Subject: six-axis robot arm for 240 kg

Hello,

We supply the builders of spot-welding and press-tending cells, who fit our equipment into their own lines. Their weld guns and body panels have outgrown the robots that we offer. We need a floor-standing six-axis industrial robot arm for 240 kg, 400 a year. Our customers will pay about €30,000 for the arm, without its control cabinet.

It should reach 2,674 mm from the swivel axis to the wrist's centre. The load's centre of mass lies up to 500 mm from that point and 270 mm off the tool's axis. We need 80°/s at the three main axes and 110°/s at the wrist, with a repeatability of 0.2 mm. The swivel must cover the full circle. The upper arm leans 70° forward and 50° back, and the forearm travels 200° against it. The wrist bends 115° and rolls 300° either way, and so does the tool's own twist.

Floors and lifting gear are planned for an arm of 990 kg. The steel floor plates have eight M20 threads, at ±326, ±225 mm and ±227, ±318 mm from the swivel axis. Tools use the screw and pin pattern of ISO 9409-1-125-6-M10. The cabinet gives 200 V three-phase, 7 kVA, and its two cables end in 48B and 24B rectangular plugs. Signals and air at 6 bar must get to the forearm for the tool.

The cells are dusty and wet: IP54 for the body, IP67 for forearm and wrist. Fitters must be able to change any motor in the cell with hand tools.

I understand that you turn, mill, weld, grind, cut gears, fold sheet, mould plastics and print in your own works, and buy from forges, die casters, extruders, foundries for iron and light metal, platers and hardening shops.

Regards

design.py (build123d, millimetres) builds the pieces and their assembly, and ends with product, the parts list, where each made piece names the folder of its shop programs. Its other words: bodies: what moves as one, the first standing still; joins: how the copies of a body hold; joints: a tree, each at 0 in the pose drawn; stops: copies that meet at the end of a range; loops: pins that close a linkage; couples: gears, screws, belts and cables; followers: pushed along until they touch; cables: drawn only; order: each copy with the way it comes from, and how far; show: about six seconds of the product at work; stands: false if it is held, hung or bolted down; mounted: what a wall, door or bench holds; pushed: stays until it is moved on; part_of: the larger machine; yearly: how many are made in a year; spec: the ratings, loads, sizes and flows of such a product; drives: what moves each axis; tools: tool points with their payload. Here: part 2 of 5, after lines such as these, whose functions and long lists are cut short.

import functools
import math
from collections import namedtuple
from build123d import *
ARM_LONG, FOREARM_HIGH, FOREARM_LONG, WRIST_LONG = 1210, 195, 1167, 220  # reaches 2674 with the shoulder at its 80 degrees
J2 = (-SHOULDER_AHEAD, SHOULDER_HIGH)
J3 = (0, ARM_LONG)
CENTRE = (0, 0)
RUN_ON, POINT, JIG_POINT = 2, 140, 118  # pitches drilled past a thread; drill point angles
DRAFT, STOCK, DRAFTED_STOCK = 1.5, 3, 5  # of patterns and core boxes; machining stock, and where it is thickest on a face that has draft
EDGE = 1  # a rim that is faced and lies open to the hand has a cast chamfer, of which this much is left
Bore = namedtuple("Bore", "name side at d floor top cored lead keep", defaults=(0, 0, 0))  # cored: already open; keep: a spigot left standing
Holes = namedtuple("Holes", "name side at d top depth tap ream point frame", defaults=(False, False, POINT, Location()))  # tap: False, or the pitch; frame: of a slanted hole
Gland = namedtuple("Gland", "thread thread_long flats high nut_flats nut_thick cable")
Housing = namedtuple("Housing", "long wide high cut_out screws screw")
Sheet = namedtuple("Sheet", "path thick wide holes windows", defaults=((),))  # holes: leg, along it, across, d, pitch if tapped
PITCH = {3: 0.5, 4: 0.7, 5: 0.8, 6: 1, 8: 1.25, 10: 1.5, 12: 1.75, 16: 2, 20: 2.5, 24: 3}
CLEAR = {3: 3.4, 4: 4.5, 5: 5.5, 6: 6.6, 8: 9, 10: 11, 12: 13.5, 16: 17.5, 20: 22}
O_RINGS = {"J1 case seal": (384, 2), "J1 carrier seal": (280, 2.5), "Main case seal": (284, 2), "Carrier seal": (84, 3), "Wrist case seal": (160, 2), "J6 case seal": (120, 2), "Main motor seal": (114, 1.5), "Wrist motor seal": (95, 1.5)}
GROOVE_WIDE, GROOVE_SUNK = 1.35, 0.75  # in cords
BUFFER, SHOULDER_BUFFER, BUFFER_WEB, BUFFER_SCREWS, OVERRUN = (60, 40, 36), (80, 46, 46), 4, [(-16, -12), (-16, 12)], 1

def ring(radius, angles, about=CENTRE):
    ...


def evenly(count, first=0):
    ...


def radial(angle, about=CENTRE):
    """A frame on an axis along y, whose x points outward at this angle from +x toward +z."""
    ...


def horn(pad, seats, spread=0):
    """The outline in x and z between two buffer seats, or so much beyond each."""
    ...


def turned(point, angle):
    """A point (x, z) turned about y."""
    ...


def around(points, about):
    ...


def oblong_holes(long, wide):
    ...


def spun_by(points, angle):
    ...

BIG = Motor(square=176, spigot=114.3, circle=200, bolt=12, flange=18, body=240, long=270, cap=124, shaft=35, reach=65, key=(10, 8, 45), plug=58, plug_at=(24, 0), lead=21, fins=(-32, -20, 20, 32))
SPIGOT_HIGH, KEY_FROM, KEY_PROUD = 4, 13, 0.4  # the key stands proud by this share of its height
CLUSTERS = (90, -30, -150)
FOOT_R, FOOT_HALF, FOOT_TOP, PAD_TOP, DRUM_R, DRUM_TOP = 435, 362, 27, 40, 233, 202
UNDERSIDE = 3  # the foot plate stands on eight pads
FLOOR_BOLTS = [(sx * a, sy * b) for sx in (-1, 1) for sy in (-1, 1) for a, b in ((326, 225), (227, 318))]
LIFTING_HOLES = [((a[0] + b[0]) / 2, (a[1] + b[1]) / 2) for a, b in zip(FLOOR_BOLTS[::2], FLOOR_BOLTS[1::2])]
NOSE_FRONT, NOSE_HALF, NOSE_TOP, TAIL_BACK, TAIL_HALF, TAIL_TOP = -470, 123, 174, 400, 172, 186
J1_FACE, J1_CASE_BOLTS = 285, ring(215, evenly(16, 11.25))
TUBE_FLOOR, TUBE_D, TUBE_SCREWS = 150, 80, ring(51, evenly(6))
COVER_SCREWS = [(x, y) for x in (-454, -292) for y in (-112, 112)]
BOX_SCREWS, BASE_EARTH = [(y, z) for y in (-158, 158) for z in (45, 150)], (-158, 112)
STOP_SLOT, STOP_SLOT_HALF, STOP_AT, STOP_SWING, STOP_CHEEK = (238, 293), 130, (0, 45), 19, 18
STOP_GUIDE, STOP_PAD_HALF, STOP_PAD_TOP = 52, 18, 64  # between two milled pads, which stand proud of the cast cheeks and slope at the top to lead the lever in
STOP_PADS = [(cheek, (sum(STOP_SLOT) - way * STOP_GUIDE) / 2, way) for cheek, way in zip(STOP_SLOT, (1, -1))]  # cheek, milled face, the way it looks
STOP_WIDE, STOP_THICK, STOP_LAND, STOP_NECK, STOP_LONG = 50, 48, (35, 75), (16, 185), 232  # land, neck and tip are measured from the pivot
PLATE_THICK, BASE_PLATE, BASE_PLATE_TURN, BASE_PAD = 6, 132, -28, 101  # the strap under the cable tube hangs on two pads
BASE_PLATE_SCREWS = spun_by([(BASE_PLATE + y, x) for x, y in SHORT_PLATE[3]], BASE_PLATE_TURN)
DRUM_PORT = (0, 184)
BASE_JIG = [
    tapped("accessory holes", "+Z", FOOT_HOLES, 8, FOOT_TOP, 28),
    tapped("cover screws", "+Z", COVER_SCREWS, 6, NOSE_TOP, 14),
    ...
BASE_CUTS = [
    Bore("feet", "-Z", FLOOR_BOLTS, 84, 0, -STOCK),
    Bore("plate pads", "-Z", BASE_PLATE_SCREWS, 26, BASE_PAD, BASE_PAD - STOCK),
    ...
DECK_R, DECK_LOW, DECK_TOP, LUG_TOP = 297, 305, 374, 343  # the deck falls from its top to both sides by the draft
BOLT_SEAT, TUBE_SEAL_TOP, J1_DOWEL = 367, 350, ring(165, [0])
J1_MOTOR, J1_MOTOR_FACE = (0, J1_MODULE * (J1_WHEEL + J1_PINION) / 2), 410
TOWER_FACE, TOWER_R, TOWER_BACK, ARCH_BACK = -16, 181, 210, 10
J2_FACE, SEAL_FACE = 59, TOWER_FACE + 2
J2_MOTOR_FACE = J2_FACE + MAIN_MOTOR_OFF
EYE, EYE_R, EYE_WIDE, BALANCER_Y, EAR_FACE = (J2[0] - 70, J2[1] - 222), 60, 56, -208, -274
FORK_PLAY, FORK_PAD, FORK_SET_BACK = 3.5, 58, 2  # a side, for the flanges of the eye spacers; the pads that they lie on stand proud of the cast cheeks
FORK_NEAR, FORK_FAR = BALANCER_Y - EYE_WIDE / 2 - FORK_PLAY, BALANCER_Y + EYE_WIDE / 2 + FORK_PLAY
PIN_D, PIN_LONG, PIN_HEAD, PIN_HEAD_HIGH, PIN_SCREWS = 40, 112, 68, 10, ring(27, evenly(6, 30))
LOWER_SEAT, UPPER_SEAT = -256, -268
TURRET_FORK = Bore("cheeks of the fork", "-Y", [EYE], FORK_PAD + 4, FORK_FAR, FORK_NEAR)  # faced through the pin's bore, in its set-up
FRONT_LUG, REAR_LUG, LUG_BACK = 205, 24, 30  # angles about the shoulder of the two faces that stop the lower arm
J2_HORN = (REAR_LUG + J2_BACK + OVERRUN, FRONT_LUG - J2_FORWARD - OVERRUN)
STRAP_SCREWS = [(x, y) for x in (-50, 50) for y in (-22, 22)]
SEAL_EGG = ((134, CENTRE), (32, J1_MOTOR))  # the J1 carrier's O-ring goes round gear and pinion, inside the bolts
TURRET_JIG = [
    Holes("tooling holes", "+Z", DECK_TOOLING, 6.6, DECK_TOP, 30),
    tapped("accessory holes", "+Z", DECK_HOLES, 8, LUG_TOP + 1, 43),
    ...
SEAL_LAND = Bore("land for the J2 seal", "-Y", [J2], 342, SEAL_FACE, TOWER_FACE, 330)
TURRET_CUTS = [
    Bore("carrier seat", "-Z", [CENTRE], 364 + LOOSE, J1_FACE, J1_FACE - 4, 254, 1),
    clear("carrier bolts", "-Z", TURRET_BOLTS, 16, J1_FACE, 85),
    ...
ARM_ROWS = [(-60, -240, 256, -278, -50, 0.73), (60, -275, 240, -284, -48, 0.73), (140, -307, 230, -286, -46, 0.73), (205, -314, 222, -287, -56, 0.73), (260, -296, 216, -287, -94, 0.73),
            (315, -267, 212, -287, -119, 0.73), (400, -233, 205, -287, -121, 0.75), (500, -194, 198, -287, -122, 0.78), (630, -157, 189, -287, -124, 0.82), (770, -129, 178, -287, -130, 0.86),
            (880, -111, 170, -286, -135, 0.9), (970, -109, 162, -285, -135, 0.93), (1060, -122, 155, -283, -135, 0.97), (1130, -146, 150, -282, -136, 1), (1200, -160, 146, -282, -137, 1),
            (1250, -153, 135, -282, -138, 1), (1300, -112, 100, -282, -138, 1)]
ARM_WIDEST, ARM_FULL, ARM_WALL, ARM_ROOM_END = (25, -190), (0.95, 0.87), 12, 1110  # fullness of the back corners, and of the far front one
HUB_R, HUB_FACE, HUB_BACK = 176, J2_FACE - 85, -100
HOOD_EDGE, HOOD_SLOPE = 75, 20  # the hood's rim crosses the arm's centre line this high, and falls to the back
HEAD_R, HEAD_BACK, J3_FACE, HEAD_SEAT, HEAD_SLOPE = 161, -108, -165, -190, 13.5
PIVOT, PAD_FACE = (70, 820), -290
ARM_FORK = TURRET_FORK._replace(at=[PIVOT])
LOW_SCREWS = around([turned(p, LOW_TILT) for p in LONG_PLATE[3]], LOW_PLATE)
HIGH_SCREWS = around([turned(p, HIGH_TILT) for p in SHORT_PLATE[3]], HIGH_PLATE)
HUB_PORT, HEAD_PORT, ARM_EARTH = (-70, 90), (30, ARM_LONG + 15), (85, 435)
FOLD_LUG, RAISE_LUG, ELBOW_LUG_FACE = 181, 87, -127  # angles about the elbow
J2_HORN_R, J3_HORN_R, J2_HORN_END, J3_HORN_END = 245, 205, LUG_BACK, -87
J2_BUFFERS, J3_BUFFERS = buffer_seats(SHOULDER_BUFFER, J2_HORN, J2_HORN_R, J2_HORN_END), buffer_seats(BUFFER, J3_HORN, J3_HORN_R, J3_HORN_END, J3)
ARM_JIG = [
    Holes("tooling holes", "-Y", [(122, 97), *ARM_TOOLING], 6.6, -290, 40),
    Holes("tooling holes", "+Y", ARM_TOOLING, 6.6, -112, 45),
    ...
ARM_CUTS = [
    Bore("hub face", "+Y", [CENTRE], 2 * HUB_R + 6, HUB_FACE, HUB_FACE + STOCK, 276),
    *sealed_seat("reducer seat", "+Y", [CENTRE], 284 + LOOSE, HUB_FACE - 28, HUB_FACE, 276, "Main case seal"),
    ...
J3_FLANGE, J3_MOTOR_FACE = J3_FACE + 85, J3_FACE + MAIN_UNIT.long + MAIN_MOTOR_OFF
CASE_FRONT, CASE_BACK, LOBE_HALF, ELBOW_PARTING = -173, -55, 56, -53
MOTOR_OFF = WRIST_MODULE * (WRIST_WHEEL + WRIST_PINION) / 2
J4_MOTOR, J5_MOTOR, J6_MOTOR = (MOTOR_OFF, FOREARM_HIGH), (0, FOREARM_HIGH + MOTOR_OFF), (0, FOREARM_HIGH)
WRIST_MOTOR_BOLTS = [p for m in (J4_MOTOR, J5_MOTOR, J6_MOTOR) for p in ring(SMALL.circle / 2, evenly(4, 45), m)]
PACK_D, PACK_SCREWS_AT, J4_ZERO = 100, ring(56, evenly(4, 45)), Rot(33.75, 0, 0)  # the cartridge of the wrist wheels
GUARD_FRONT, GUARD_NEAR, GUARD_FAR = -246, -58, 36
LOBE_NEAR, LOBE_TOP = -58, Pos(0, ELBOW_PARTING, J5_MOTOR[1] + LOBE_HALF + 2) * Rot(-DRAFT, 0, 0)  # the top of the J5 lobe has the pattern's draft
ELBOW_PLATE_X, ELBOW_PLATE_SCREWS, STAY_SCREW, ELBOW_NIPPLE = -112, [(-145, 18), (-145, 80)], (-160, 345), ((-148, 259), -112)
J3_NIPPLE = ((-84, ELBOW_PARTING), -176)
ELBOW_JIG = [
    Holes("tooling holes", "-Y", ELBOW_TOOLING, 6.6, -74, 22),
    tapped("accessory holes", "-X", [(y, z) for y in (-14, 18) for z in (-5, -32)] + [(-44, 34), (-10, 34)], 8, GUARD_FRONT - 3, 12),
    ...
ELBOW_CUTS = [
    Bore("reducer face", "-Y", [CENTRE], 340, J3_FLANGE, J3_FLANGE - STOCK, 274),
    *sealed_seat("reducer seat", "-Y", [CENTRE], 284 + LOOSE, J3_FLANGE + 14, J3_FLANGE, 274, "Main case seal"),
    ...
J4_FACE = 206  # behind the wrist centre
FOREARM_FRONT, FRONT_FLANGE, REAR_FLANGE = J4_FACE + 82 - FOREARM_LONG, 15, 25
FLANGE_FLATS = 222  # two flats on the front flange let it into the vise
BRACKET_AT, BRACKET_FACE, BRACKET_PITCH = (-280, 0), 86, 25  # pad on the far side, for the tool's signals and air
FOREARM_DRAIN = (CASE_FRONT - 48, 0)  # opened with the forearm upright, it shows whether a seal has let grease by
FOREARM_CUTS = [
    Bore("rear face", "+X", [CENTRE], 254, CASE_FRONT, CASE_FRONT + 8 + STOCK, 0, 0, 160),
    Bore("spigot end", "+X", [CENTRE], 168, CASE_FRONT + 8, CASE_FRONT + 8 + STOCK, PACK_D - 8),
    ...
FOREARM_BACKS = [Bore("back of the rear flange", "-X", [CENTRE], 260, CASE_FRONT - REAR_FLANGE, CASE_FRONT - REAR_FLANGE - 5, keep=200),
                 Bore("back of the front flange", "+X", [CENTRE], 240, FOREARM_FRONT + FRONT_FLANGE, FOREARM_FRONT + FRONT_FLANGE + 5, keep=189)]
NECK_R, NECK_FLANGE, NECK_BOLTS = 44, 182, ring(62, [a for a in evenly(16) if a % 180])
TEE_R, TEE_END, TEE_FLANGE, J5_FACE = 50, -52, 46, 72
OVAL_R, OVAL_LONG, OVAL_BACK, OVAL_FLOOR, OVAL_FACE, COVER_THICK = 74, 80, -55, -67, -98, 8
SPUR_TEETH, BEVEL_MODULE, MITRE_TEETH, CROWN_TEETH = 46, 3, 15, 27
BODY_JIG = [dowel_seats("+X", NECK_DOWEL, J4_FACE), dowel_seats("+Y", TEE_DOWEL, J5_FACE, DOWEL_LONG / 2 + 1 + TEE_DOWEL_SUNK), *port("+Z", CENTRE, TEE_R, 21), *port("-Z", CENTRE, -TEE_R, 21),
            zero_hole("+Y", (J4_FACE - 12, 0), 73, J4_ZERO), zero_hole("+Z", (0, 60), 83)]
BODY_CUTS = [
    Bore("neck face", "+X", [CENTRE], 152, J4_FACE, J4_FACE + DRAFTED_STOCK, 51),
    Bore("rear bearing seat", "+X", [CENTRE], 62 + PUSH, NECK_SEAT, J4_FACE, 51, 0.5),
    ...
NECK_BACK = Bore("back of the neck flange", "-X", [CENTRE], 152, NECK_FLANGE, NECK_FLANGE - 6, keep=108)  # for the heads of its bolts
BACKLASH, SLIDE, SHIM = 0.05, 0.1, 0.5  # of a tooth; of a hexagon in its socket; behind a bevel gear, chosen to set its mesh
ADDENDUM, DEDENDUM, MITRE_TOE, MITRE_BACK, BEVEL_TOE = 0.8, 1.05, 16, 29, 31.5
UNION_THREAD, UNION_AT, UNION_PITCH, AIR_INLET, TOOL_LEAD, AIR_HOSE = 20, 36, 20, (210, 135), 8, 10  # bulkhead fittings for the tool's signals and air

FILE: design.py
FRONT_COVER = Sheet([(NOSE_FRONT - 1, 41), (NOSE_FRONT - 1, NOSE_TOP + 1), (-276, NOSE_TOP + 1)], 2, 2 * NOSE_HALF, [(1, x - NOSE_FRONT + 1, y, CLEAR[6], 0) for x, y in COVER_SCREWS])
BOX_LONG, BOX_HALF, BOX_FLOOR, BOX_TOP, BOX_THICK = 114, 300, 7, 176, 4
BRUSHED = 0.25
HOOD_SCREWS = [(x, y) for x in (14, 96) for y in (-284, -180, 180, 284)]  # from the base's rear face, as are the next three
PANEL_SCREWS, PACK_SCREWS = [(76, y) for y in (-270, 0, 270)], [(35, -250), (35, -180)]
BOARD_AT, BOARD, BOARD_HOLES, BOARD_UP = (38, 220), (56, 100, 1.6), [(x, y) for x in (-23, 23) for y in (-45, 45)], 8
SOCKETS, EARTH_STUD = [(-85, 95), (85, 95)], (-210, 95)
HOUSINGS = [Housing(165, 90, 40, (82, 120), oblong_holes(148, 70), 6), Housing(140, 43, 29, (36, 113), oblong_holes(130, 32), 4)]  # bulkhead housings 48B and 24B
GLANDS = [Gland(75, 12, 85, 50, 85, 7, 54), Gland(40, 9, 45, 36, 46, 5, 28)]  # one behind each socket, for the power leads, and for signals and air
LUG_RING, LUG_THICK, LUG_LONG, LUG_BARREL = 11, 2, 20.5, 6.8  # ring terminals of the earth leads
HALF_SHEET, BOX_WIDE, PAD = BOX_THICK / 2, 2 * BOX_HALF - 8, (BOX_LONG, 170, 3)  # the hood's foam pads close a gap of 2
BOX_HIGH = BOX_TOP - HALF_SHEET
TRAY = Sheet([(26, BOX_HIGH), (HALF_SHEET, BOX_HIGH), (HALF_SHEET, BOX_FLOOR - HALF_SHEET), (BOX_LONG - 2, BOX_FLOOR - HALF_SHEET)], BOX_THICK, BOX_WIDE,
             [(0, 26 - x, y, 4, PITCH[4]) for x, y in HOOD_SCREWS if x < 50] + [(1, BOX_HIGH - z, y, CLEAR[8], 0) for y, z in BOX_SCREWS] + [(1, BOX_HIGH - BASE_EARTH[1], BASE_EARTH[0], CLEAR[6], 0)]
             + [(1, BOX_HIGH - z, y, g.thread + 0.3, 0) for g, (y, z) in zip(GLANDS, SOCKETS)]
             + [(2, x - HALF_SHEET, y, 4, PITCH[4]) for x, y in PANEL_SCREWS] + [(2, x - HALF_SHEET, y, 3, PITCH[3]) for x, y in PACK_SCREWS + around(BOARD_HOLES, BOARD_AT)])
PANEL = Sheet([(84, BOX_HIGH), (BOX_LONG - HALF_SHEET, BOX_HIGH), (BOX_LONG - HALF_SHEET, BOX_FLOOR + HALF_SHEET), (68, BOX_FLOOR + HALF_SHEET)], BOX_THICK, BOX_WIDE,
              [(0, x - 84, y, 4, PITCH[4]) for x, y in HOOD_SCREWS if x > 50] + [(2, BOX_LONG - HALF_SHEET - x, y, CLEAR[4], 0) for x, y in PANEL_SCREWS]
              + [(1, BOX_HIGH - z, y, h.screw, PITCH[h.screw]) for h, s in zip(HOUSINGS, SOCKETS) for y, z in around(h.screws, s)]
              + [(1, BOX_HIGH - z, y, d, 0) for (y, z), d in ((EARTH_STUD, CLEAR[6]), (AIR_INLET, UNION_THREAD + 0.3))],
              [(1, BOX_HIGH - z, y, *h.cut_out) for h, (y, z) in zip(HOUSINGS, SOCKETS)])  # windows: leg, along it, across, long, wide
HOOD = Sheet([(1 - BOX_HALF, 4), (1 - BOX_HALF, BOX_TOP + 1), (BOX_HALF - 1, BOX_TOP + 1), (BOX_HALF - 1, 4)], 2, BOX_LONG,
             [(1, y + BOX_HALF - 1, BOX_LONG / 2 - x, CLEAR[4], 0) for x, y in HOOD_SCREWS])
# The elbow's strap hangs outboard and leans out, so that the loop passes the lower arm at every angle of J3. Its plate lies on the J5 lobe, and has a stay
STRAP_LEAN, PLATE_BEND, PLATE_LEG, STRAP_DOWN, STAY_DOWN = 35, 84, 132, 92, 51
ELBOW_PLATE = Sheet([(-96, PLATE_THICK / 2), (PLATE_BEND, PLATE_THICK / 2), *ring(PLATE_LEG, [STRAP_LEAN - 90], (PLATE_BEND, PLATE_THICK / 2))], PLATE_THICK, 120,
                    [(0, 96 - y, x - ELBOW_PLATE_X, CLEAR[8], 0) for x, y in ELBOW_PLATE_SCREWS] + [(1, STAY_DOWN, STAY_SCREW[0] - ELBOW_PLATE_X, CLEAR[6], 0)] + [(1, STRAP_DOWN + b, a, 6, PITCH[6]) for a, b in STRAP_SCREWS])
STAY_THICK, STAY_TAB = 4, 10
TAB = around(spun_by(around(spun_by([(STAY_DOWN + along, -(PLATE_THICK + STAY_THICK) / 2) for along in (-STAY_TAB, STAY_TAB)], STRAP_LEAN - 90), ELBOW_PLATE.path[1]), DRAFT), (-ELBOW_PARTING, LOBE_TOP.position.Z))
STAY = Sheet([(STAY_THICK / 2 - LOBE_NEAR, z) for z in (STAY_SCREW[1] + STAY_TAB, TAB[0][1])] + TAB, STAY_THICK, 26, [(0, STAY_TAB, 0, CLEAR[6], 0), (2, STAY_TAB, 0, 6, PITCH[6])])
DOG_PLATE, DOG_PLATE_THICK = [(-302, 60, 8), (-330, -10, 60), (-300, -150, 8), (-245, -150, 8), (-234, -40, 30), (-234, 60, 8)], 10


# ================================================================ shared features
WAYS = {"+X": (1, 0, 0), "-X": (-1, 0, 0), "+Y": (0, 1, 0), "-Y": (0, -1, 0), "+Z": (0, 0, 1), "-Z": (0, 0, -1)}
UP = (Align.CENTER, Align.CENTER, Align.MIN)


def point(side, at, level):
    xyz = list(at)
    xyz.insert("XYZ".index(side[1]), level)
    return tuple(xyz)


def put(side, at, level, spin=0):
    """A place whose z points to that side."""
    return Plane(point(side, at, level), x_dir=(0, 1, 0) if side[1] == "X" else (1, 0, 0), z_dir=WAYS[side]).location * Rot(0, 0, spin)


def chamfered(corners):
    """The corners of a turned profile, with their chamfers drawn out."""
    out = []
    for before, (r, z, *size), after in zip(corners[-1:] + corners, corners, corners[1:] + corners):
        out += [(r + size[0] * (p[0] - r) / math.dist(p[:2], (r, z)), z + size[0] * (p[1] - z) / math.dist(p[:2], (r, z))) for p in (before, after)] if size else [(r, z)]
    return out


def outline(corners, plane=Plane.XY):
    """A polygon; a third number rounds that corner."""
    with BuildSketch(plane) as sketch:
        with BuildLine():
            Polyline(*[c[:2] for c in corners], close=True)
        make_face()
        for x, y, radius in (c for c in corners if len(c) > 2):
            fillet(sketch.vertices().sort_by_distance((x, y, 0))[0], radius)
    return sketch.sketch


def section(profile):
    return outline(chamfered(profile), Plane.XZ)


def barrel(corners, side="+Z", at=CENTRE):
    """A body of revolution from (radius, level, corner radius); its seam lies where nothing joins it."""
    with BuildPart() as part:
        revolve(outline(corners, Plane.XZ), Axis.Z)
    return put(side, at, 0, 97) * part.part


def faced_rim(radius, face, stock):
    """Two corners of a cast profile, from the flank to the end that has this stock on it: the chamfer that outlasts the facing."""
    return [(radius, face - math.copysign(EDGE, stock)), (radius - EDGE - abs(stock), face + stock)]


def post(d, side, at, low, high, edge=0):
    return barrel([(0, low), (d / 2, low, edge), (d / 2, high, edge), (0, high)] if edge else [(0, low), (d / 2, low), (d / 2, high), (0, high)], "+" + side[-1], at)


def slab(corners, axis, low, high, edge=0, widest=None):
    """An outline in the other two axes, from low to high along this one, with rounded rims. widest: the level from which it narrows by the draft."""
    start = low if widest is None else widest
    plane = {"X": Plane.YZ.offset(start), "Y": Plane.XZ.offset(-start), "Z": Plane.XY.offset(start)}[axis]
    with BuildPart() as part:
        for end in sorted({low, high} - {start}):
            face = outline(corners, plane).face()
            along = Vector(WAYS["+" + axis]) * math.copysign(1, end - start)
            extrude(face if face.normal_at().dot(along) > 0 else -face, abs(end - start), taper=0 if widest is None else DRAFT)
        if edge:
            ends = part.faces().sort_by(getattr(Axis, axis))
            fillet([e for end, level in ((ends[0], low), (ends[-1], high)) if level != widest for e in end.edges()], edge)
    return part.part


def oblong(a0, a1, b0, b1, radius):
    return [(a, b, radius) if radius else (a, b) for a, b in ((a0, b0), (a1, b0), (a1, b1), (a0, b1))]


def roof(a0, a1, half, radius):
    """A section that is widest in the parting, and reaches so far to either side of it."""
    lean = half * math.tan(math.radians(DRAFT))
    return [(a0, 0), (a0 + lean, -half, radius), (a1 - lean, -half, radius), (a1, 0), (a1 - lean, half, radius), (a0 + lean, half, radius)]


def cutter(cut):
    """What one tool takes away, about z from the feature's top."""
    r = cut.d / 2
    if isinstance(cut, Bore):
        deep = abs(cut.top - cut.floor)
        inner = [(cut.keep / 2 - 0.02, 1), (cut.keep / 2 - 0.02, -deep)] if cut.keep else [(0, 1), (0, -deep)]
        profile = inner + [(r, -deep)] + ([(r, -cut.lead), (r + cut.lead, 0), (r + cut.lead, 1)] if cut.lead else [(r, 1)])
    else:
        core, deep = (r - cut.tap / 2, cut.depth + RUN_ON * cut.tap) if cut.tap else (r, cut.depth)
        profile = [(0, 0.5), (0, -deep - core / math.tan(math.radians(cut.point / 2))), (core, -deep)] + ([(core, -cut.depth), (r, -cut.depth)] if cut.tap else []) + [(r, 0.5)]
    with BuildPart() as part:
        revolve(section(profile), Axis.Z)
    return part.part


def machine(cuts):
    """Takes the listed bores and holes out of the part that is being built."""
    for kind in (Bore, Holes):
        if tools := [getattr(cut, "frame", Location()) * put(cut.side, at, cut.top, 13) * tool for cut in cuts if isinstance(cut, kind) for tool in [cutter(cut)] for at in cut.at]:
            add(tools, mode=Mode.SUBTRACT)


def hexagon(flats):
    with BuildSketch() as sketch:
        RegularPolygon(flats / 2, 6, major_radius=False)
    return sketch.sketch


def flats(across, low, high, play=SLIDE):
    """What six flats take off a shaft."""
    with BuildPart() as part:
        with BuildSketch(Plane.XY.offset(low)):
            Circle(across)
            add(hexagon(across - play), mode=Mode.SUBTRACT)
        extrude(amount=high - low)
    return part.part


def socket(across, low, high):
    with BuildPart() as part:
        extrude(Plane.XY.offset(low) * hexagon(across), high - low)
    return part.part


def groove(d, low, high):
    return barrel([(d / 2, low), (d / 2 + 2, low), (d / 2 + 2, high), (d / 2, high)])


def keyway_top(motor):
    return motor.shaft / 2 + KEY_PROUD * motor.key[1] + 0.2


def keyway(motor, low, high):
    """DIN 6885 keyway of a hub, toward +x."""
    return slab([(0, -motor.key[0] / 2), (keyway_top(motor), -motor.key[0] / 2), (keyway_top(motor), motor.key[0] / 2), (0, motor.key[0] / 2)], "Z", low, high)


def flank(module, teeth, root, tip):
    """One side of the gap between two involute teeth, as (radius, half its angle)."""
    pitch, pressure = module * teeth / 2, math.radians(20)
    base = pitch * math.cos(pressure)
    involute = lambda r: math.tan(a := math.acos(min(1, base / r))) - a
    start = max(base, pitch - root * module)
    radii = [start + (pitch + tip * module - start) * k ** 1.5 for k in (0, 0.25, 0.5, 0.75, 1)]
    return [(r, (math.pi * module / 2 + BACKLASH) / 2 / pitch - involute(pitch) + involute(r)) for r in [pitch - root * module] * (start > pitch - root * module + 0.01) + radii]


def gap_face(side, plane):
    """The gap between two teeth from the points of one flank."""
    other = [(x, -y) for x, y in side]
    with BuildSketch(plane) as sketch:
        with BuildLine():
            for points in (side, other):
                Spline(*points[-5:])
            Polyline(*side[-5::-1], *other[:-4])
            Line(side[-1], other[-1])
        make_face()
    return sketch.sketch


def spur_gaps(module, teeth, low, high):
    """What the hob takes out; one gap lies toward +x."""
    with BuildPart() as gap:
        extrude(gap_face([(r * math.cos(a), r * math.sin(a)) for r, a in flank(module, teeth, 1.25, 1.25)], Plane.XY.offset(low)), high - low, dir=(0, 0, 1))
    return [Rot(0, 0, a) * gap.part for a in evenly(teeth)]


def bevel_gaps(teeth, mate):
    """The gaps of a straight bevel: involutes on the back cone, running to the apex; one lies toward +x."""
    cone = math.atan2(teeth, mate)
    virtual = teeth / math.cos(cone)
    side = [(r * math.cos(a) - BEVEL_MODULE * virtual / 2, r * math.sin(a)) for r, a in flank(BEVEL_MODULE, virtual, DEDENDUM, ADDENDUM + 0.45)]
    pitch, normal = Vector(BEVEL_MODULE * teeth / 2, 0, BEVEL_MODULE * mate / 2), (math.cos(cone), 0, -math.sin(cone))
    with BuildPart() as gap:
        loft([gap_face([(x * k, y * k) for x, y in side], Plane(pitch * k, x_dir=normal, z_dir=pitch)) for k in (0.55, 1.06)], ruled=True)
    return [Rot(0, 0, a) * gap.part for a in evenly(teeth)]


def blend(shape, radius, where=lambda middle: True, mode=Mode.ADD):
    """Adds a shape to the part that is being built, or takes it out, and rounds the seam."""
    add(shape, mode=mode)
    fillet([e for e in edges(Select.NEW) if where(e @ 0.5)], radius)


# ================================================================ castings
@functools.cache
def base_room():
    """The hollow under the drum and through both tunnels, open to the floor, at both ends and at the stop's slot."""
    with BuildPart() as room:
        add(barrel([(0, -30), (250, -30), (250, UNDERSIDE + 8), (212, 135, 20), (0, 135)]))
        add(slab(oblong(-100, 100, 50, NOSE_TOP - 18, 12), "X", NOSE_FRONT - 30, -400))
        add(slab(oblong(-106, 106, 18, NOSE_TOP - 14, 12), "X", NOSE_FRONT + 26, -270))
        add([slab(oblong(-98, 98, 22, 128, 12), "X", -290, 0), slab(oblong(-138, 138, 22, 128, 12), "X", 100, 290)])
        add(slab(oblong(-146, 146, 20, TAIL_TOP - 16, 12), "X", 250, TAIL_BACK + 30))
        # The cradle of the stop lever: two cheeks from floor to roof, a land on each side between them, and a rib for the pin. The leads pass on either side
        low, high = (turned((STOP_WIDE / 2, along), STOP_SWING) for along in STOP_LAND)
        half, notch = high[0] + 17, [(low[0], -80), low, (*high, 6), (high[0] + 22, high[1] + 4), (STOP_SLOT_HALF, high[1] + 18), (STOP_SLOT_HALF, TAIL_TOP - STOP_AT[1] + 25)]
        add([slab(oblong(STOP_SLOT[0] - STOP_CHEEK, STOP_SLOT[1] + STOP_CHEEK, -half, half, 14), "Z", -40, TAIL_TOP), slab(around(oblong(-22, 22, -40, 22, 16), STOP_AT), "X", STOP_SLOT[0] - STOP_CHEEK - 10, TAIL_BACK)], mode=Mode.SUBTRACT)
        add(slab(around(notch + [(-y, *rest) for y, *rest in notch[::-1]], STOP_AT), "X", *STOP_SLOT) & slab(oblong(*STOP_SLOT, -STOP_SLOT_HALF, STOP_SLOT_HALF, 10), "Z", -30, TAIL_TOP + 25))
        for cheek, face, way in STOP_PADS:
            root, raw = cheek - way, face + way * STOCK
            add(slab([(root, UNDERSIDE), (raw, UNDERSIDE), (raw, STOP_PAD_TOP - STOCK), (root, STOP_PAD_TOP + abs(face - root))], "Y", -STOP_PAD_HALF, STOP_PAD_HALF), mode=Mode.SUBTRACT)
        add([barrel([(0, BASE_PAD - STOCK), (11, BASE_PAD - STOCK), (16, 140), (0, 140)], at=p) for p in BASE_PLATE_SCREWS], mode=Mode.SUBTRACT)
        add(post(72, "Z", CENTRE, 100, 230))
    return room.part


@functools.cache
def base_skin():
    with BuildPart() as foot:
        with BuildSketch(Plane.XY.offset(UNDERSIDE)) as plan:
            Circle(FOOT_R)
            with Locations((TAIL_BACK, 0)):
                Rectangle(3 * FOOT_R, 2 * FOOT_HALF, align=(Align.MAX, Align.CENTER), mode=Mode.INTERSECT)
            fillet(plan.vertices(), 40)
        extrude(amount=FOOT_TOP - UNDERSIDE, taper=3)
        fillet(foot.faces().sort_by(Axis.Z)[-1].edges(), 7)
    with BuildPart() as skin:
        add(barrel([(0, UNDERSIDE), (272, UNDERSIDE), (DRUM_R + 2, 150, 150), *faced_rim(DRUM_R, DRUM_TOP, STOCK), (0, DRUM_TOP + STOCK)]))
        for x0, x1, half, top in ((NOSE_FRONT, -100, NOSE_HALF, NOSE_TOP), (100, TAIL_BACK, TAIL_HALF, TAIL_TOP)):
            blend(slab([(-half - 3, UNDERSIDE), (half + 3, UNDERSIDE), (half - 1, top, 5), (1 - half, top, 5)], "X", x0, x1), 14)
        chamfer(skin.edges().filter_by(Axis.Y).group_by(Axis.X)[0].sort_by(Axis.Z)[-1], 2)
        blend(slab([(-395, -150), (-260, -330), (260, -330), (372, -200), (372, 200), (260, 330), (-260, 330), (-395, 150)], "Z", UNDERSIDE, FOOT_TOP), 12, lambda p: p.Z > FOOT_TOP - 0.1)
        add(foot.part)
        # a rib down each side of the tail, and a boss on each of its shoulders
        add(slab(oblong(226, 254, -TAIL_HALF - 10, TAIL_HALF + 10, 8), "Z", FOOT_TOP - 1, TAIL_TOP - 5, 3, FOOT_TOP - 1))
        add([barrel([(0, TAIL_TOP - 8), (12, TAIL_TOP - 8), (10, TAIL_TOP + 4, 2), (0, TAIL_TOP + 4)], at=(348, y)) for y in (15 - TAIL_HALF, TAIL_HALF - 15)])
        add(barrel([(0, -DRUM_R - 3), (13, -DRUM_R - 3, 1), (17, 2 - DRUM_R), (0, 2 - DRUM_R)], "+Y", DRUM_PORT))
        for middle, end in zip(LIFTING_HOLES, FLOOR_BOLTS[::2]):
            with BuildSketch(Plane.XY.offset(FOOT_TOP - 1)):
                SlotCenterPoint(middle, end, 64)
            extrude(amount=PAD_TOP + STOCK - FOOT_TOP, taper=20)
        add([barrel([(0, -STOCK), *faced_rim(35, 0, -STOCK)[::-1], (36, UNDERSIDE + 1), (0, UNDERSIDE + 1)], at=p) for p in FLOOR_BOLTS])
        add(barrel([(0, TUBE_FLOOR + STOCK), (150, TUBE_FLOOR + STOCK, 8), (156, 168), (188, 168), (189, 210), (0, 210)]), mode=Mode.SUBTRACT)
    return skin.part


@functools.cache
def base_casting():
    with BuildPart() as casting:
        add(base_skin())
        add(base_room(), mode=Mode.SUBTRACT)
    return casting.part

def stop_gap():
    """What is milled out between the stop lever's pads, from below."""
    return slab(oblong(*(face for _, face, _ in STOP_PADS), -STOP_PAD_HALF - 12, STOP_PAD_HALF + 12, 10), "Z", UNDERSIDE, STOP_PAD_TOP + 2)


def make_base():
    with BuildPart() as base:
        add(base_casting())
        add(stop_gap(), mode=Mode.SUBTRACT)
        machine(BASE_JIG + BASE_CUTS)
    return base.part


def fork_pads(at):
    """A pad with stock on each cheek of a balancer's fork."""
    r, root = FORK_PAD / 2, FORK_SET_BACK + 1
    return [barrel([(0, face + way * STOCK), (r - 1, face + way * STOCK), (r + 1, face - way * root), (0, face - way * root)], "+Y", at) for face, way in ((FORK_NEAR, 1), (FORK_FAR, -1))]


def wedge(corners, low, high, edge=0):
    """A slab along y that narrows away from the turret's parting."""
    return slab(corners, "Y", low, high, edge, min(max(0, low), high))


BELLY = [(-442, 640), (-470, 470, 30), (-407, 386, 40), (-281, 324), (-100, 324), (-100, DECK_TOP - 1), (-119, DECK_TOP - 1, 14), (-125, 470, 100), (-157, 640)]


@functools.cache
def turret_skin():
    """Parted in the upright plane through the swivel axis, across the shoulder's."""
    lean = math.tan(math.radians(DRAFT))
    with BuildPart() as tower:
        # shoulder housing with the motor's cowl, its belly, and the front stop lug with the transport lock
        add(barrel([(0, 0), (TOWER_R, 0), (TOWER_R - TOWER_BACK * lean, TOWER_BACK), (0, TOWER_BACK)], "+Y", J2))
        add(slab([(128, J2[1] + 200), (128, J2[1] + 135, 60), (TOWER_BACK + 5, J2[1] - 62), (260, J2[1] - 62), (260, J2[1] + 200)], "X", -500, -100), mode=Mode.SUBTRACT)
        blend(wedge(BELLY, 0, 150), 14, lambda p: p.Y > 1)
        add(mirror(tower.part & slab(oblong(-500, 0, 300, 900, 0), "Y", -1, -TOWER_FACE), Plane.XZ, mode=Mode.PRIVATE))
        add(wedge([(-440, 610), (*ring(196, [FRONT_LUG], J2)[0], 25), (*ring(292, [FRONT_LUG], J2)[0], 6), (-536, 470, 25), (-474, 452, 40), (-410, 415), (-380, 520)], TOWER_FACE, LUG_BACK, 3))
        # The arch for the harness, with a slot where that rises through it. Its top is the rear stop lug
        face = ring(150, [REAR_LUG], J2) + ring(292, [REAR_LUG], J2)
        add(wedge([(-200, 340), (-88, 340), (-88, 548, 14), (-32, 552, 10), (-32, 670, 33), (36, 670, 33), (36, 556, 10), (112, 564, 70), (178, 500, 90), (178, 340), (250, 340), (338, 372, 12), (322, 520, 300), (170, 705, 300),
                   (*face[1], 6), face[0]], TOWER_FACE, ARCH_BACK))
        add(wedge([face[0], (*face[1], 6), (-18, 735, 30), (-136, 610)], 0, LUG_BACK))
    with BuildPart() as fork:
        # the boss for the balancer's pin, the cradle under its eye, and the outer cheek with its rib
        add(barrel([(0, FORK_FAR + FORK_SET_BACK), (49.5, FORK_FAR + FORK_SET_BACK, 3), (54, 0), (0, 0)], "+Y", EYE))
        add(wedge([(-386, EYE[1] - EYE_R - 1), (-386, 356), (-312, DECK_LOW + 1, 30), (-160, DECK_LOW + 1), (-160, EYE[1] - EYE_R - 1)], EAR_FACE + 22, 0))
        add(wedge([(-412, 402), (-388, 358), (-300, 358), (-326, 410)], FORK_FAR + FORK_SET_BACK + 4, 0))
        with BuildPart() as cheek:
            add(wedge([(-400, 420), (-390, 362, 30), (-312, DECK_LOW + 1, 30), (-150, DECK_LOW + 1), (-150, 348, 20), (-345, 458)], EAR_FACE + 18, FORK_NEAR - FORK_SET_BACK, 6))
            add(wedge([(-350, 430), (-350, 385), (-205, 330, 8), (-200, 350, 8)], EAR_FACE + 10, EAR_FACE + 20, 4))
            add(barrel([(0, EAR_FACE), (53.5, EAR_FACE, 6), (54, FORK_NEAR - 12), (57.7, FORK_NEAR - 12, 2), (58, FORK_NEAR - FORK_SET_BACK), (0, FORK_NEAR - FORK_SET_BACK)], "+Y", EYE))
        add([cheek.part, *fork_pads(EYE)])
    with BuildPart() as turret:
        # deck with its lugs, and the lobe that carries the dog
        add(barrel([(0, J1_FACE - 4), (192, J1_FACE - 4), (194, DECK_LOW), (DECK_R - 2, DECK_LOW), (DECK_R, 338, 8), (252, DECK_TOP + 2, 50), (0, DECK_TOP + 2)]) & wedge(oblong(-320, 320, 250, DECK_TOP, 0), -320, 320))
        for plan in ([(-114, -250), (-112, -322, 8), (-38, -322, 8), (-36, -250)], [(130, -215), (186, -298, 8), (232, -262, 8), (234, -170)]):
            add(slab(plan, "Z", DECK_LOW, LUG_TOP + 10) & wedge(oblong(-320, 320, 250, LUG_TOP + 7.5, 0), -330, 0))
        add(slab([(-190, -190), (-312, -165, 25), (-334, 0, 60), (-306, 66, 40), (-200, 170)], "Z", DECK_LOW, 356))
        add(tower.part)
        cove = [(TOWER_FACE - 10, 350), (TOWER_FACE - 10, DECK_TOP - 1), (TOWER_FACE + 0.5, DECK_TOP - 1, 9), (TOWER_FACE + 0.5, 390), (ARCH_BACK - 0.5, 390), (ARCH_BACK - 0.5, DECK_TOP - 1, 9), (ARCH_BACK + 10, DECK_TOP - 1), (ARCH_BACK + 10, 350)]
        add([slab(cove, "X", x0, x1) & wedge(oblong(x0 + 1, x1 - 1, 340, 400, 0), -30, 30) for x0, x1 in ((-200, -88), (178, 236))])
        add(fork.part)
        # seat of the swivel motor
        add(slab(around(oblong(-90, 90, -90, 90, 8), J1_MOTOR), "Z", 350, J1_MOTOR_FACE - 2, widest=350))
        add([post(140, "Z", J1_MOTOR, 400, J1_MOTOR_FACE + STOCK), *(post(32, "Z", p, 400, J1_MOTOR_FACE + STOCK) for p in ring(BIG.circle / 2, evenly(4, 45), J1_MOTOR))])
        # room for the shoulder motor
        add(barrel([(0, J2_MOTOR_FACE + STOCK), *faced_rim(126, J2_MOTOR_FACE, STOCK)[::-1], (128, 76, 6), (160, 76, 6), (164, TOWER_BACK + 5), (0, TOWER_BACK + 5)], "+Y", J2), mode=Mode.SUBTRACT)
    return turret.part


@functools.cache
def turret_rooms():
    """What the cores take out, each with the draft of its own box: underside, swivel motor, shoulder reducer, belly, its window, and the pin's bore."""
    with BuildPart() as under:
        add(barrel([(0, 270), (127.5, 270), (126, 322), (119, 330), (117, 356, 8), (64, 356), (60, TUBE_SEAL_TOP - 10), (45.5, TUBE_SEAL_TOP - 10), (44.3, 385), (0, 385)]))
        add(barrel([(0, 270), (24, 270), (22.5, 320), (0, 320)], at=J1_MOTOR))
        # Under the shoulder, whose load goes through here, the hollow of the rim goes on only as a shallow groove
        add(barrel([(195, 295), (283, 295), (280, 332, 10), (250, 356, 12), (197, 356, 10)]) - slab([(-335, 110), (-100, 60), (-100, -113), (-335, -283)], "Z", 280, 360, widest=360))
        add(barrel([(196, 295), (240, 295), (226, 323, 18), (198, 323, 15)]))
    belly = [(-450, 520, 6), (-450, 474, 20), (-395, 402, 24), (-310, 366, 12), (-138, 367, 12), (-150, 520, 6), (-220, 458, 150), (-380, 458, 150)]
    return (under.part, barrel([(0, 320), (22.5, 320), (30, 324), (31.5, 385), (52, 385), (53, 420), (0, 420)], at=J1_MOTOR),
            barrel([(0, -50), (165, -50), (167, TOWER_FACE), (162, 30, 40), (144, J2_FACE - 4), (35, J2_FACE - 4), (32.5, 140), (0, 140)], "+Y", J2),
            slab(belly, "Y", 6, 152, widest=152) + barrel([(0, -104), (25, -104, 10), (28, 20), (0, 20)], "+Y", EYE),
            slab([(-430, 470), (-470, 440), (-440, 400), (-395, 435)], "Y", 34, 76, 6),
            barrel([(0, EAR_FACE - 24), (15.5, EAR_FACE - 24), (17, BALANCER_Y), (15.5, LOWER_SEAT + PIN_LONG), (0, LOWER_SEAT + PIN_LONG)], "+Y", EYE))


@functools.cache
def turret_casting():
    with BuildPart() as casting:
        add(turret_skin())
        for room in turret_rooms():
            add(room, mode=Mode.SUBTRACT)
    return casting.part


def egg(out=0):
    """The outline round two circles that the J1 carrier's O-ring follows, so far outside its bore."""
    (large, _), (small, (_, off)) = SEAL_EGG
    tangent = math.degrees(math.asin((large - small) / off))
    a, low, b = ring(large + out, (tangent, 270, 180 - tangent))
    c, high, e = ring(small + out, (tangent, 90, 180 - tangent), J1_MOTOR)
    return Wire([Edge.make_line(a, c), Edge.make_three_point_arc(c, high, e), Edge.make_line(e, b), Edge.make_three_point_arc(b, low, a)])


def make_turret():
    cord = O_RINGS["J1 carrier seal"][1]
    with BuildPart() as turret:
        add(turret_casting())
        add(post(TURRET_FORK.d, "Y", EYE, FORK_NEAR, FORK_FAR), mode=Mode.SUBTRACT)
        machine([SEAL_LAND, *TURRET_JIG, *TURRET_CUTS])
        extrude(Pos(0, 0, J1_FACE) * Face(egg(GROOVE_WIDE * cord), [egg()]), GROOVE_SUNK * cord, dir=WAYS["+Z"], mode=Mode.SUBTRACT)
    return turret.part


def arm_row(z):
    """The arm's outline at any height, on curves through ARM_ROWS that never overshoot them."""
    rates = [[(v - u) / (b[0] - a[0]) for u, v in zip(a, b)] for a, b in zip(ARM_ROWS, ARM_ROWS[1:])]
    slopes = [rates[0], *([2 * p * q / (p + q) if p * q > 0 else 0 for p, q in zip(a, b)] for a, b in zip(rates, rates[1:])), rates[-1]]
    k = min(max(sum(r[0] <= z for r in ARM_ROWS) - 1, 0), len(rates) - 1)
    h = ARM_ROWS[k + 1][0] - ARM_ROWS[k][0]
    t = (z - ARM_ROWS[k][0]) / h
    return [(1 + 2 * t) * (1 - t) ** 2 * a + t * (1 - t) ** 2 * h * p + t * t * (3 - 2 * t) * b + t * t * (t - 1) * h * q for a, b, p, q in zip(ARM_ROWS[k], ARM_ROWS[k + 1], slopes[k], slopes[k + 1])]


def arm_loft(wall, low, high):
    """The shank, or with a wall the room in it: a flared tube whose sections are four full curves."""
    wires, count, (x, y) = [], round((high - low) / 55), ARM_WIDEST
    for z in (low + (high - low) * k / count for k in range(count + 1)):
        _, front, back, near, far, crown = arm_row(z)
        front, back, near, far = front + wall * min(max(1.1, 3.9 - z / 120), 2.2), back - wall, near + wall, far - wall
        quarters = ((back, far, ARM_FULL[0]), (back, near, ARM_FULL[0]), (front, near, crown), (front, far, ARM_FULL[1]))
        wires.append(Wire([Edge.make_bezier((a, y, z), (a, y + (b - y) * full, z), (x + (a - x) * full, b, z), (x, b, z)) for a, b, full in quarters]))
    return Solid.make_loft(wires)


def buffer_horn(pad, seats, root, neck, end, spread):
    with BuildPart() as part:
        loft([outline([(*p, 3) for p in horn(pad, seats, more)], Plane.XZ.offset(-y)) for y, more in ((root, spread), (neck, 0), (end, 0))], ruled=True)
    return part.part


@functools.cache
def arm_casting():
    with BuildPart() as arm:
        add(arm_loft(0, ARM_ROWS[0][0], ARM_ROWS[-1][0]))
        add(slab([(-420, 150), (-260, 137, 30), (-167, 60, 40), (-150, -56), (165, -56, 60), (235, -30, 25), (330, 60), (330, -200), (-420, -200)], "Y", -320, 0), mode=Mode.SUBTRACT)
        add(barrel([(0, HUB_BACK - 12), (HUB_R - 10, HUB_BACK - 12), (HUB_R - 1, -60, 60), (HUB_R, HUB_FACE + STOCK), (0, HUB_FACE + STOCK)], "+Y"))
        add(barrel([(0, -300), (HEAD_R - 24, -300), (HEAD_R, -150, 200), (HEAD_R, HEAD_BACK + STOCK), (0, HEAD_BACK + STOCK)], "+Y", J3))
        blend(Pos(0, -281, ARM_LONG - 150) * Rot(-HEAD_SLOPE, 0, 0) * slab(oblong(-250, 250, -120, 450, 5), "Y", -200, 0), 5, mode=Mode.SUBTRACT)
        # the room for the balancer, and the mouth under the hood
        add(arm_loft(ARM_WALL, -70, ARM_ROOM_END) & slab(oblong(-400, 400, -400, HUB_BACK - 0.5, 5), "Z", -100, ARM_ROOM_END + 10) - post(2 * HEAD_R - 4, "Y", J3, -400, 0), mode=Mode.SUBTRACT)
        add(Pos(0, 0, HOOD_EDGE) * Rot(0, HOOD_SLOPE, 0) * slab([(HUB_BACK, -400), (HUB_BACK, 0, 40), (-400, 0), (-400, -400)], "X", -500, 500), mode=Mode.SUBTRACT)
        # bosses: pivot, grease port, hub centre, harness plates, lug
        add(barrel([(0, -292), (44, -292, 4), (50, -288, 6), (66, -279), (46, FORK_NEAR - FORK_SET_BACK), (0, FORK_NEAR - FORK_SET_BACK)], "+Y", PIVOT))
        add([barrel([(0, FORK_FAR + FORK_SET_BACK), (40, FORK_FAR + FORK_SET_BACK), (48, -140), (0, -140)], "+Y", PIVOT), *fork_pads(PIVOT)])
        add([barrel([(0, top), (r, top, 2), (r + 5, HUB_BACK + 2), (0, HUB_BACK + 2)], "+Y", p) for p, r, top in ((HUB_PORT, 15, HUB_BACK - 5), (CENTRE, 22, HUB_BACK - 3), ((-112, -92), 12, HUB_BACK - 6))])
        add([barrel([(0, PAD_FACE - STOCK), (12, PAD_FACE - STOCK, 2), (22, -277), (12, -268), (0, -268)], "+Y", p) for p in [*LOW_SCREWS, *HIGH_SCREWS, ARM_EARTH]])
        add(slab([(190, 125), (240, 160, 10), (240, 205, 10), (184, 240)], "Y", -274, -215, 6) - arm_loft(ARM_WALL / 2, 100, 300))
        add([radial(188) * slab(oblong(150, HUB_R + 1, -14, 14, 4), "Y", HUB_BACK + 1, -52, 3), radial(138, J3) * slab(oblong(140, HEAD_R - 3, -9, 9, 4), "Y", -232, -196, 3)])
        # The horns for the buffers spread at their roots, where a crushing buffer raises under 200 MPa. The shoulder's is tied to the hub, and the elbow's stands on a thick pad in the wall
        blend(buffer_horn(SHOULDER_BUFFER, J2_BUFFERS, HUB_BACK + 3, -22, J2_HORN_END, 40), 4)
        add(radial(sum(J2_HORN) / 2) * slab([(HUB_R - 12, -80), (J2_HORN_R - 20, -62), (J2_HORN_R - 20, 62), (HUB_R - 12, 80)], "Y", HUB_BACK + 3, HUB_FACE - 6, 4, HUB_BACK + 3))
        blend(buffer_horn(BUFFER, J3_BUFFERS, -144, ELBOW_LUG_FACE - 2, J3_HORN_END, 14), 4)
        add(slab([(-140, 960), (-140, 1066), (-166, 1066), (-166, 1000)], "X", -84, 84) & slab([(-110, -140), (110, -140), (50, -170), (-50, -170)], "Z", 950, 1070) & arm_loft(ARM_WALL / 2, 900, ARM_ROOM_END))
        # window, reducer pockets, and the head's recess with its three bolt pads
        blend(Pos(-8, 0, 196) * Rot(0, -4, 0) * slab(oblong(-42, 42, -42, 42, 14), "Y", -300, -240), 2, mode=Mode.SUBTRACT)
        add(barrel([(0, -82), (132, -82, 10), (138, -56), (139, 0), (0, 0)], "+Y"), mode=Mode.SUBTRACT)
        add(barrel([(0, J3_FACE + 4), (146, J3_FACE + 4, 3), (148, -100), (0, -100)], "+Y", J3), mode=Mode.SUBTRACT)
        blend(barrel([(0, HEAD_SEAT + 5), (129, HEAD_SEAT + 5, 5), (137, -310), (0, -310)], "+Y", J3), 3, mode=Mode.SUBTRACT)
        for c in CLUSTERS:
            add(slab(around(spun_by([(135, 0), (110, 80), (80, 58), (62, 24), (62, -24), (80, -58), (110, -80)], c), J3), "Y", HEAD_SEAT - 2, HEAD_SEAT + 8))
        add(post(24, "Y", HEAD_PORT, HEAD_SEAT, HEAD_SEAT + 8))
        add(barrel([(0, -300), (32, -300), (31, UPPER_SEAT - STOCK), (17, UPPER_SEAT - STOCK), (17, UPPER_SEAT + PIN_LONG), (0, UPPER_SEAT + PIN_LONG)], "+Y", PIVOT), mode=Mode.SUBTRACT)
    return arm.part


def make_lower_arm():
    with BuildPart() as arm:
        add(arm_casting())
        add(post(ARM_FORK.d, "Y", PIVOT, FORK_NEAR, FORK_FAR), mode=Mode.SUBTRACT)
        machine(ARM_JIG + ARM_CUTS)
    return arm.part


def elbow_wedge(corners, low, high, edge=0):
    return slab(corners, "Y", low, high, edge, min(max(ELBOW_PARTING, low), high))


def stop_lug(angle, way, back):
    """A lug on the elbow's near side, with its face at this angle; back: the rest of its section, from the face's root."""
    inner, outer = J3_HORN_R - BUFFER[0] / 2, J3_HORN_R + BUFFER[0] / 2
    corners = [(ELBOW_LUG_FACE, 0, 2), *back]
    corners = [(y, way * (z + (J3_HORN_END - y) * math.tan(math.radians(DRAFT)) * (z == 0)), *radius) for y, z, *radius in corners]
    return radial(angle) * (slab(corners, "X", inner - 40, outer + 5) & elbow_wedge(oblong(inner - 35, outer + 2, -120, 120, 0), -130, -40))


@functools.cache
def elbow_skin():
    """Parted across the joint's axis, on the far face of its tail."""
    front, back, top, side = CASE_FRONT - DRAFTED_STOCK - 2, CASE_BACK - 1, LOBE_TOP.position.Z, MOTOR_OFF + LOBE_HALF
    lean = math.tan(math.radians(DRAFT))
    with BuildPart() as case:
        # gear case with a lobe for each of the two outer motors
        add(barrel([(0, front - 1), *faced_rim(126, CASE_FRONT, front - 1 - CASE_FRONT)[::-1], (126, -148, 6), (121, -143), (120, -130, 15), (96, -104, 20), (92, back), (0, back)], "+X", J6_MOTOR))
        lobes = [(LOBE_NEAR, 150), (LOBE_NEAR, top - 5 * lean, 4), (ELBOW_PARTING, top), (LOBE_HALF, top - (LOBE_HALF - ELBOW_PARTING) * lean, 16), (LOBE_HALF + 6, FOREARM_HIGH + LOBE_HALF + 6, 40),
                 (side, FOREARM_HIGH + LOBE_HALF, 16), (side, FOREARM_HIGH - LOBE_HALF, 16), (ELBOW_PARTING, FOREARM_HIGH - LOBE_HALF - 6)]
        add(slab(lobes, "X", front - 1, back))
        add(elbow_wedge(oblong(front, 0, 0, 400, 0), -130, 170), mode=Mode.INTERSECT)
        add([barrel([(0, back - 1), (d / 2 + 0.5, back - 1), (d / 2, CASE_BACK + STOCK), (0, CASE_BACK + STOCK)], "+X", p) for d, places in ((101, (J4_MOTOR, J5_MOTOR, J6_MOTOR)), (17, WRIST_MOTOR_BOLTS)) for p in places])
    reducer_room = barrel([(0, -130), (173, -130), (171, J3_FLANGE - STOCK), (0, J3_FLANGE - STOCK)], "+Y")
    motor_room = barrel([(0, -20), (120, -20), (122, 40, 20), (140, 68, 20), (144, 170), (0, 170)], "+Y")
    with BuildPart() as elbow:
        # barrel of the joint with room for the J6 motor, guard block ahead of it, and the tail
        add(barrel([(0, J3_FLANGE - STOCK), *faced_rim(168, J3_FLANGE, -STOCK)[::-1], (170, ELBOW_PARTING), (169.5, -46, 4), (155, -45, 3), (152, -34, 10), (114, -24, 6),
                    *faced_rim(112.5, J3_MOTOR_FACE, STOCK), (0, J3_MOTOR_FACE + STOCK)], "+Y"))
        add(slab([(ELBOW_PARTING, 143.5, 6), (10, 141.5), (10, 200), (ELBOW_PARTING, 200)], "X", -100, 100), mode=Mode.SUBTRACT)
        add(elbow_wedge([(GUARD_FRONT - 1, 51, 8), (GUARD_FRONT - 1, -151, 10), (-78, -171, 10), (-98, -100), (-118, -40), (-118, 60), (-170, 60)], GUARD_NEAR, GUARD_FAR, 4))
        add(barrel([(0, -74), (172, -74), (176, -63, 12), (194, GUARD_NEAR + 1), (0, GUARD_NEAR + 1)], "+Y") & elbow_wedge([(-240, 50), (-240, -146), (-84, -164), (-84, 50)], -90, -40))
        add([slab(oblong(y0, y1, z0, z1, 4), "X", GUARD_FRONT - 3, GUARD_FRONT + 6, widest=GUARD_FRONT + 6) for y0, y1, z0, z1 in ((-26, 29, -44, 7), (-50, 2, 22, 42))])
        add(elbow_wedge([(-20, 100), (-20, 172), (40, 168, 60), (322, 92, 26), (330, 36, 26), (190, 26, 40), (150, -50)], -74, ELBOW_PARTING, 3))
        add(case.part - motor_room - reducer_room)
        # The neck: a saddle on the barrel, a block under the gear case, and a deep rib on its near side, whose end is the lug for the raised forearm.
        # The drive's peak torque stresses the rib to 56 MPa and the worst corner to 72; the rated load at rest gives 0.4 of that. A buffer that gives way puts 155 into the root of its lug
        add(elbow_wedge([(-166, 40), (-166, 143), (10, 143, 60), (104, 98, 20), (60, 70), (-60, 60)], -70, -13, 6))
        add(elbow_wedge([(front, 20), (front, 170), (back - 1, 170), (back - 1, 143), (0, 143), (0, 60), (-100, -30), (-160, -30)], J3_FLANGE + 2, 150) & slab([(-90, -40), (GUARD_FAR - 1, -40), (GUARD_FAR + 8, 50, 80), (side - 12, 146), (side - 12, 170), (-90, 170)], "X", front - 1, 1)
            & slab([(front - 1, -90), (-4, -90), (-4, -24), (-46, -14, 30), (back - 10, 150), (front - 1, 150)], "Z", -50, 170) - motor_room)
        add(elbow_wedge([(-140, 60), (-140, 312), (-57, 312), (-46, 274, 60), (30, 241, 10), (64, 160, 50), (104, 147), (100, 60)], -100, ELBOW_PARTING)
            & slab([(-50, 50), (-98, 50), (-98, 244, 60), (-56, 310), (-50, 310)], "X", -150, 140) - reducer_room - radial(RAISE_LUG) * slab([(-130, 1), (J3_FLANGE + 1, 1), (J3_FLANGE + 1, -200), (-130, -200)], "X", 0, 320))
        add(stop_lug(RAISE_LUG, 1, [(J3_FLANGE + 1, 0, 7), (J3_FLANGE + 1, -10), (-60, -10), (-60, 100), (-94, 100), (-112, 48, 60), (ELBOW_LUG_FACE, 22, 16)]) - reducer_room)
        # lug for the folded forearm, on a plinth and with a buttress up to the gear case
        add(stop_lug(FOLD_LUG, -1, [(J3_FLANGE + 1, 0, 7), (J3_FLANGE + 1, -16, 12), (GUARD_NEAR + 1, -46), (-50, -46), (-50, 66), (-104, 64, 30), (ELBOW_LUG_FACE, 38, 12)]) - reducer_room)
        add(elbow_wedge(oblong(front, -130, 20, 170, 0), -130, ELBOW_PARTING) & slab([(-50, 30), (-120, 30), (-114, 80, 40), (-100, 165), (-50, 165)], "X", front - 1, -120) - reducer_room)
        add(barrel([(0, ELBOW_NIPPLE[1]), (12, ELBOW_NIPPLE[1], 1), (14, -80), (0, -80)], "+Y", ELBOW_NIPPLE[0]))
        add(post(22, "Z", J3_NIPPLE[0], J3_NIPPLE[1], -140, 1))
        # pockets in the guard and the neck, and the tail's eye
        add(slab([(-226, 32, 12), (-226, -136, 10), (-114, -149, 6), (-156, -50, 80), (-156, -8, 10), (-182, -8, 8), (-182, 32, 12)], "Y", -44, 50, 6, 50), mode=Mode.SUBTRACT)
        add(slab([(-166, 14, 16), (-132, 14, 14), (-118, 73, 12), (-166, 73, 12)], "Y", -42, 90, 8, 90), mode=Mode.SUBTRACT)
        add(barrel([(0, -80), (18, -80), (17, -50), (0, -50)], "+Y", (297, 62)), mode=Mode.SUBTRACT)
    return elbow.part


@functools.cache
def elbow_rooms():
    """Cores for the reducer, the wheels and the two pinions"""
    return (barrel([(0, -108), (134, -108), (139, J3_FLANGE - STOCK), (137.5, -53, 2), (122, -53, 2), (120, -44, 4), (54, -44, 3), (52.5, 0), (50, 20), (0, 20)], "+Y"),
            barrel([(0, -190), (78.5, -190), (76, -90, 10), (0, -90)], "+X", J6_MOTOR),
            *(barrel([(0, end), (41.5, end, 6), (44, -45), (0, -45)], "+X", m) for m, end in ((J4_MOTOR, -148), (J5_MOTOR, -124), (J6_MOTOR, -100))))


@functools.cache
def elbow_casting():
    with BuildPart() as casting:
        add(elbow_skin())
        add(elbow_rooms(), mode=Mode.SUBTRACT)
    return casting.part


def make_elbow_housing():
    with BuildPart() as elbow:
        add(elbow_casting())
        machine(ELBOW_JIG + ELBOW_CUTS)
    return elbow.part


def forearm_skin():
    front, rear = FOREARM_FRONT, CASE_FRONT
    front_back, rear_back = front + FRONT_FLANGE + STOCK, rear - REAR_FLANGE - STOCK
    with BuildPart() as skin:
        add(barrel([(0, front - STOCK), *faced_rim(114, front, -STOCK)[::-1], *faced_rim(114, front + FRONT_FLANGE, STOCK), (96, front_back), (93, front_back + 3), (92, front + 34, 12), (72, front + 70, 50), (77, rear - 70, 400),
                    (79, rear_back - 2, 18), (99, rear_back - 2), (101, rear_back), *faced_rim(124, rear - REAR_FLANGE, -STOCK)[::-1], (124, rear + STOCK), (83, rear + STOCK), (83, rear + 8 + STOCK), (0, rear + 8 + STOCK)], "+X"))
        add([slab(oblong(-40, 40, z, z + 10, 0), "X", front - 10, front + 30) for z in (FLANGE_FLATS / 2, -FLANGE_FLATS / 2 - 10)], mode=Mode.SUBTRACT)
        add(slab([(-385, 60), (-372, 84, 4), (-342, 84, 4), (-329, 60)], "Y", -22, 22, 3))
        add(slab(oblong(BRACKET_AT[0] - 38, FOREARM_DRAIN[0] + 12, -13, 13, 8), "Y", 70, BRACKET_FACE))
    return skin.part


def forearm_room():
    """The core, with a print at each end."""
    return barrel([(0, FOREARM_FRONT - 60), (76, FOREARM_FRONT - 60), (76, FOREARM_FRONT + 28, 10), (62, FOREARM_FRONT + 64, 40), (67, CASE_FRONT - 26, 14), (PACK_D / 2 - 4, CASE_FRONT - 24), (PACK_D / 2 - 4, CASE_FRONT + 70), (0, CASE_FRONT + 70)], "+X")


@functools.cache
def forearm_casting():
    with BuildPart() as casting:
        add(forearm_skin())
        add(forearm_room(), mode=Mode.SUBTRACT)
    return casting.part


def make_forearm():
    with BuildPart() as forearm:
        add(forearm_casting())
        machine(FOREARM_CUTS + FOREARM_BACKS)
    return forearm.part


@functools.cache
def body_skin():
    """Parted in the plane of both axes."""
    rear, far = J4_FACE + DRAFTED_STOCK, J5_FACE + 3 + DRAFTED_STOCK
    with BuildPart() as body:
        add(post(2 * TEE_R, "Y", CENTRE, -60, 60) & slab(oblong(-60, 60, TEE_END - DRAFTED_STOCK, 56, 0), "Z", -60, 60, widest=0))
        blend(barrel([(0, 38), (74, 38), (83, TEE_FLANGE + 3, 6), (83, 90), (0, 90)], "+Y") & slab(oblong(-90, 90, TEE_FLANGE - 4, far, 0), "Z", -90, 90, widest=0), 2)
        add(barrel([(0, 10), (35, 10), (35, 68, 60), (NECK_R, 112, 60), (NECK_R + 1, NECK_FLANGE - 5, 9), (58, NECK_FLANGE - 1), (0, NECK_FLANGE - 1)], "+X"))
        add(barrel([(0, 220), (73, 220), *faced_rim(73, NECK_FLANGE, -12), (0, NECK_FLANGE - 12)], "+X") & slab(oblong(NECK_FLANGE - 4, rear, -80, 80, 0), "Z", -80, 80, widest=0))
        # the neck's root stays thin where the nose swings past, and is broad along the bend axis
        add(slab([(10, -48), (66, -48, 30), (122, -18), (122, 18), (80, 54, 30), (10, 54)], "Z", -36, 36, 10, widest=0))
        add(slab([(20, -43), (37, -39, 8), (52, -35), (52, 35), (37, 39, 8), (20, 43)], "Y", -40, 50) & slab(oblong(0, 60, -37, 60, 0), "Z", -50, 50, widest=0))
    return body.part


@functools.cache
def body_room():
    """One core, with a print at each of its three ends."""
    with BuildPart() as room:
        add(barrel([(0, -92), (31, -86), (32, 11), (42, 14, 3), (42, 108), (0, 116)], "+Y"))
        add(barrel([(0, 0), (27, 0), (27, 78), (25.5, 80), (25.5, 250), (0, 255)], "+X"))
    return room.part


def make_wrist_body():
    with BuildPart() as body:
        add(body_skin())
        add(body_room(), mode=Mode.SUBTRACT)
        machine([NECK_BACK, *BODY_CUTS, *BODY_JIG])
    return body.part


def oval(radius, low, high, edge=0):
    with BuildPart() as part:
        with BuildSketch(Plane.XZ.offset(-low)):
            with Locations((-OVAL_LONG / 2, 0)):
                SlotCenterToCenter(OVAL_LONG, 2 * radius)
        extrude(amount=high - low, dir=WAYS["+Y"])
        if edge:
            chamfer(part.faces().sort_by(Axis.Y)[0].edges(), edge)
    return part.part
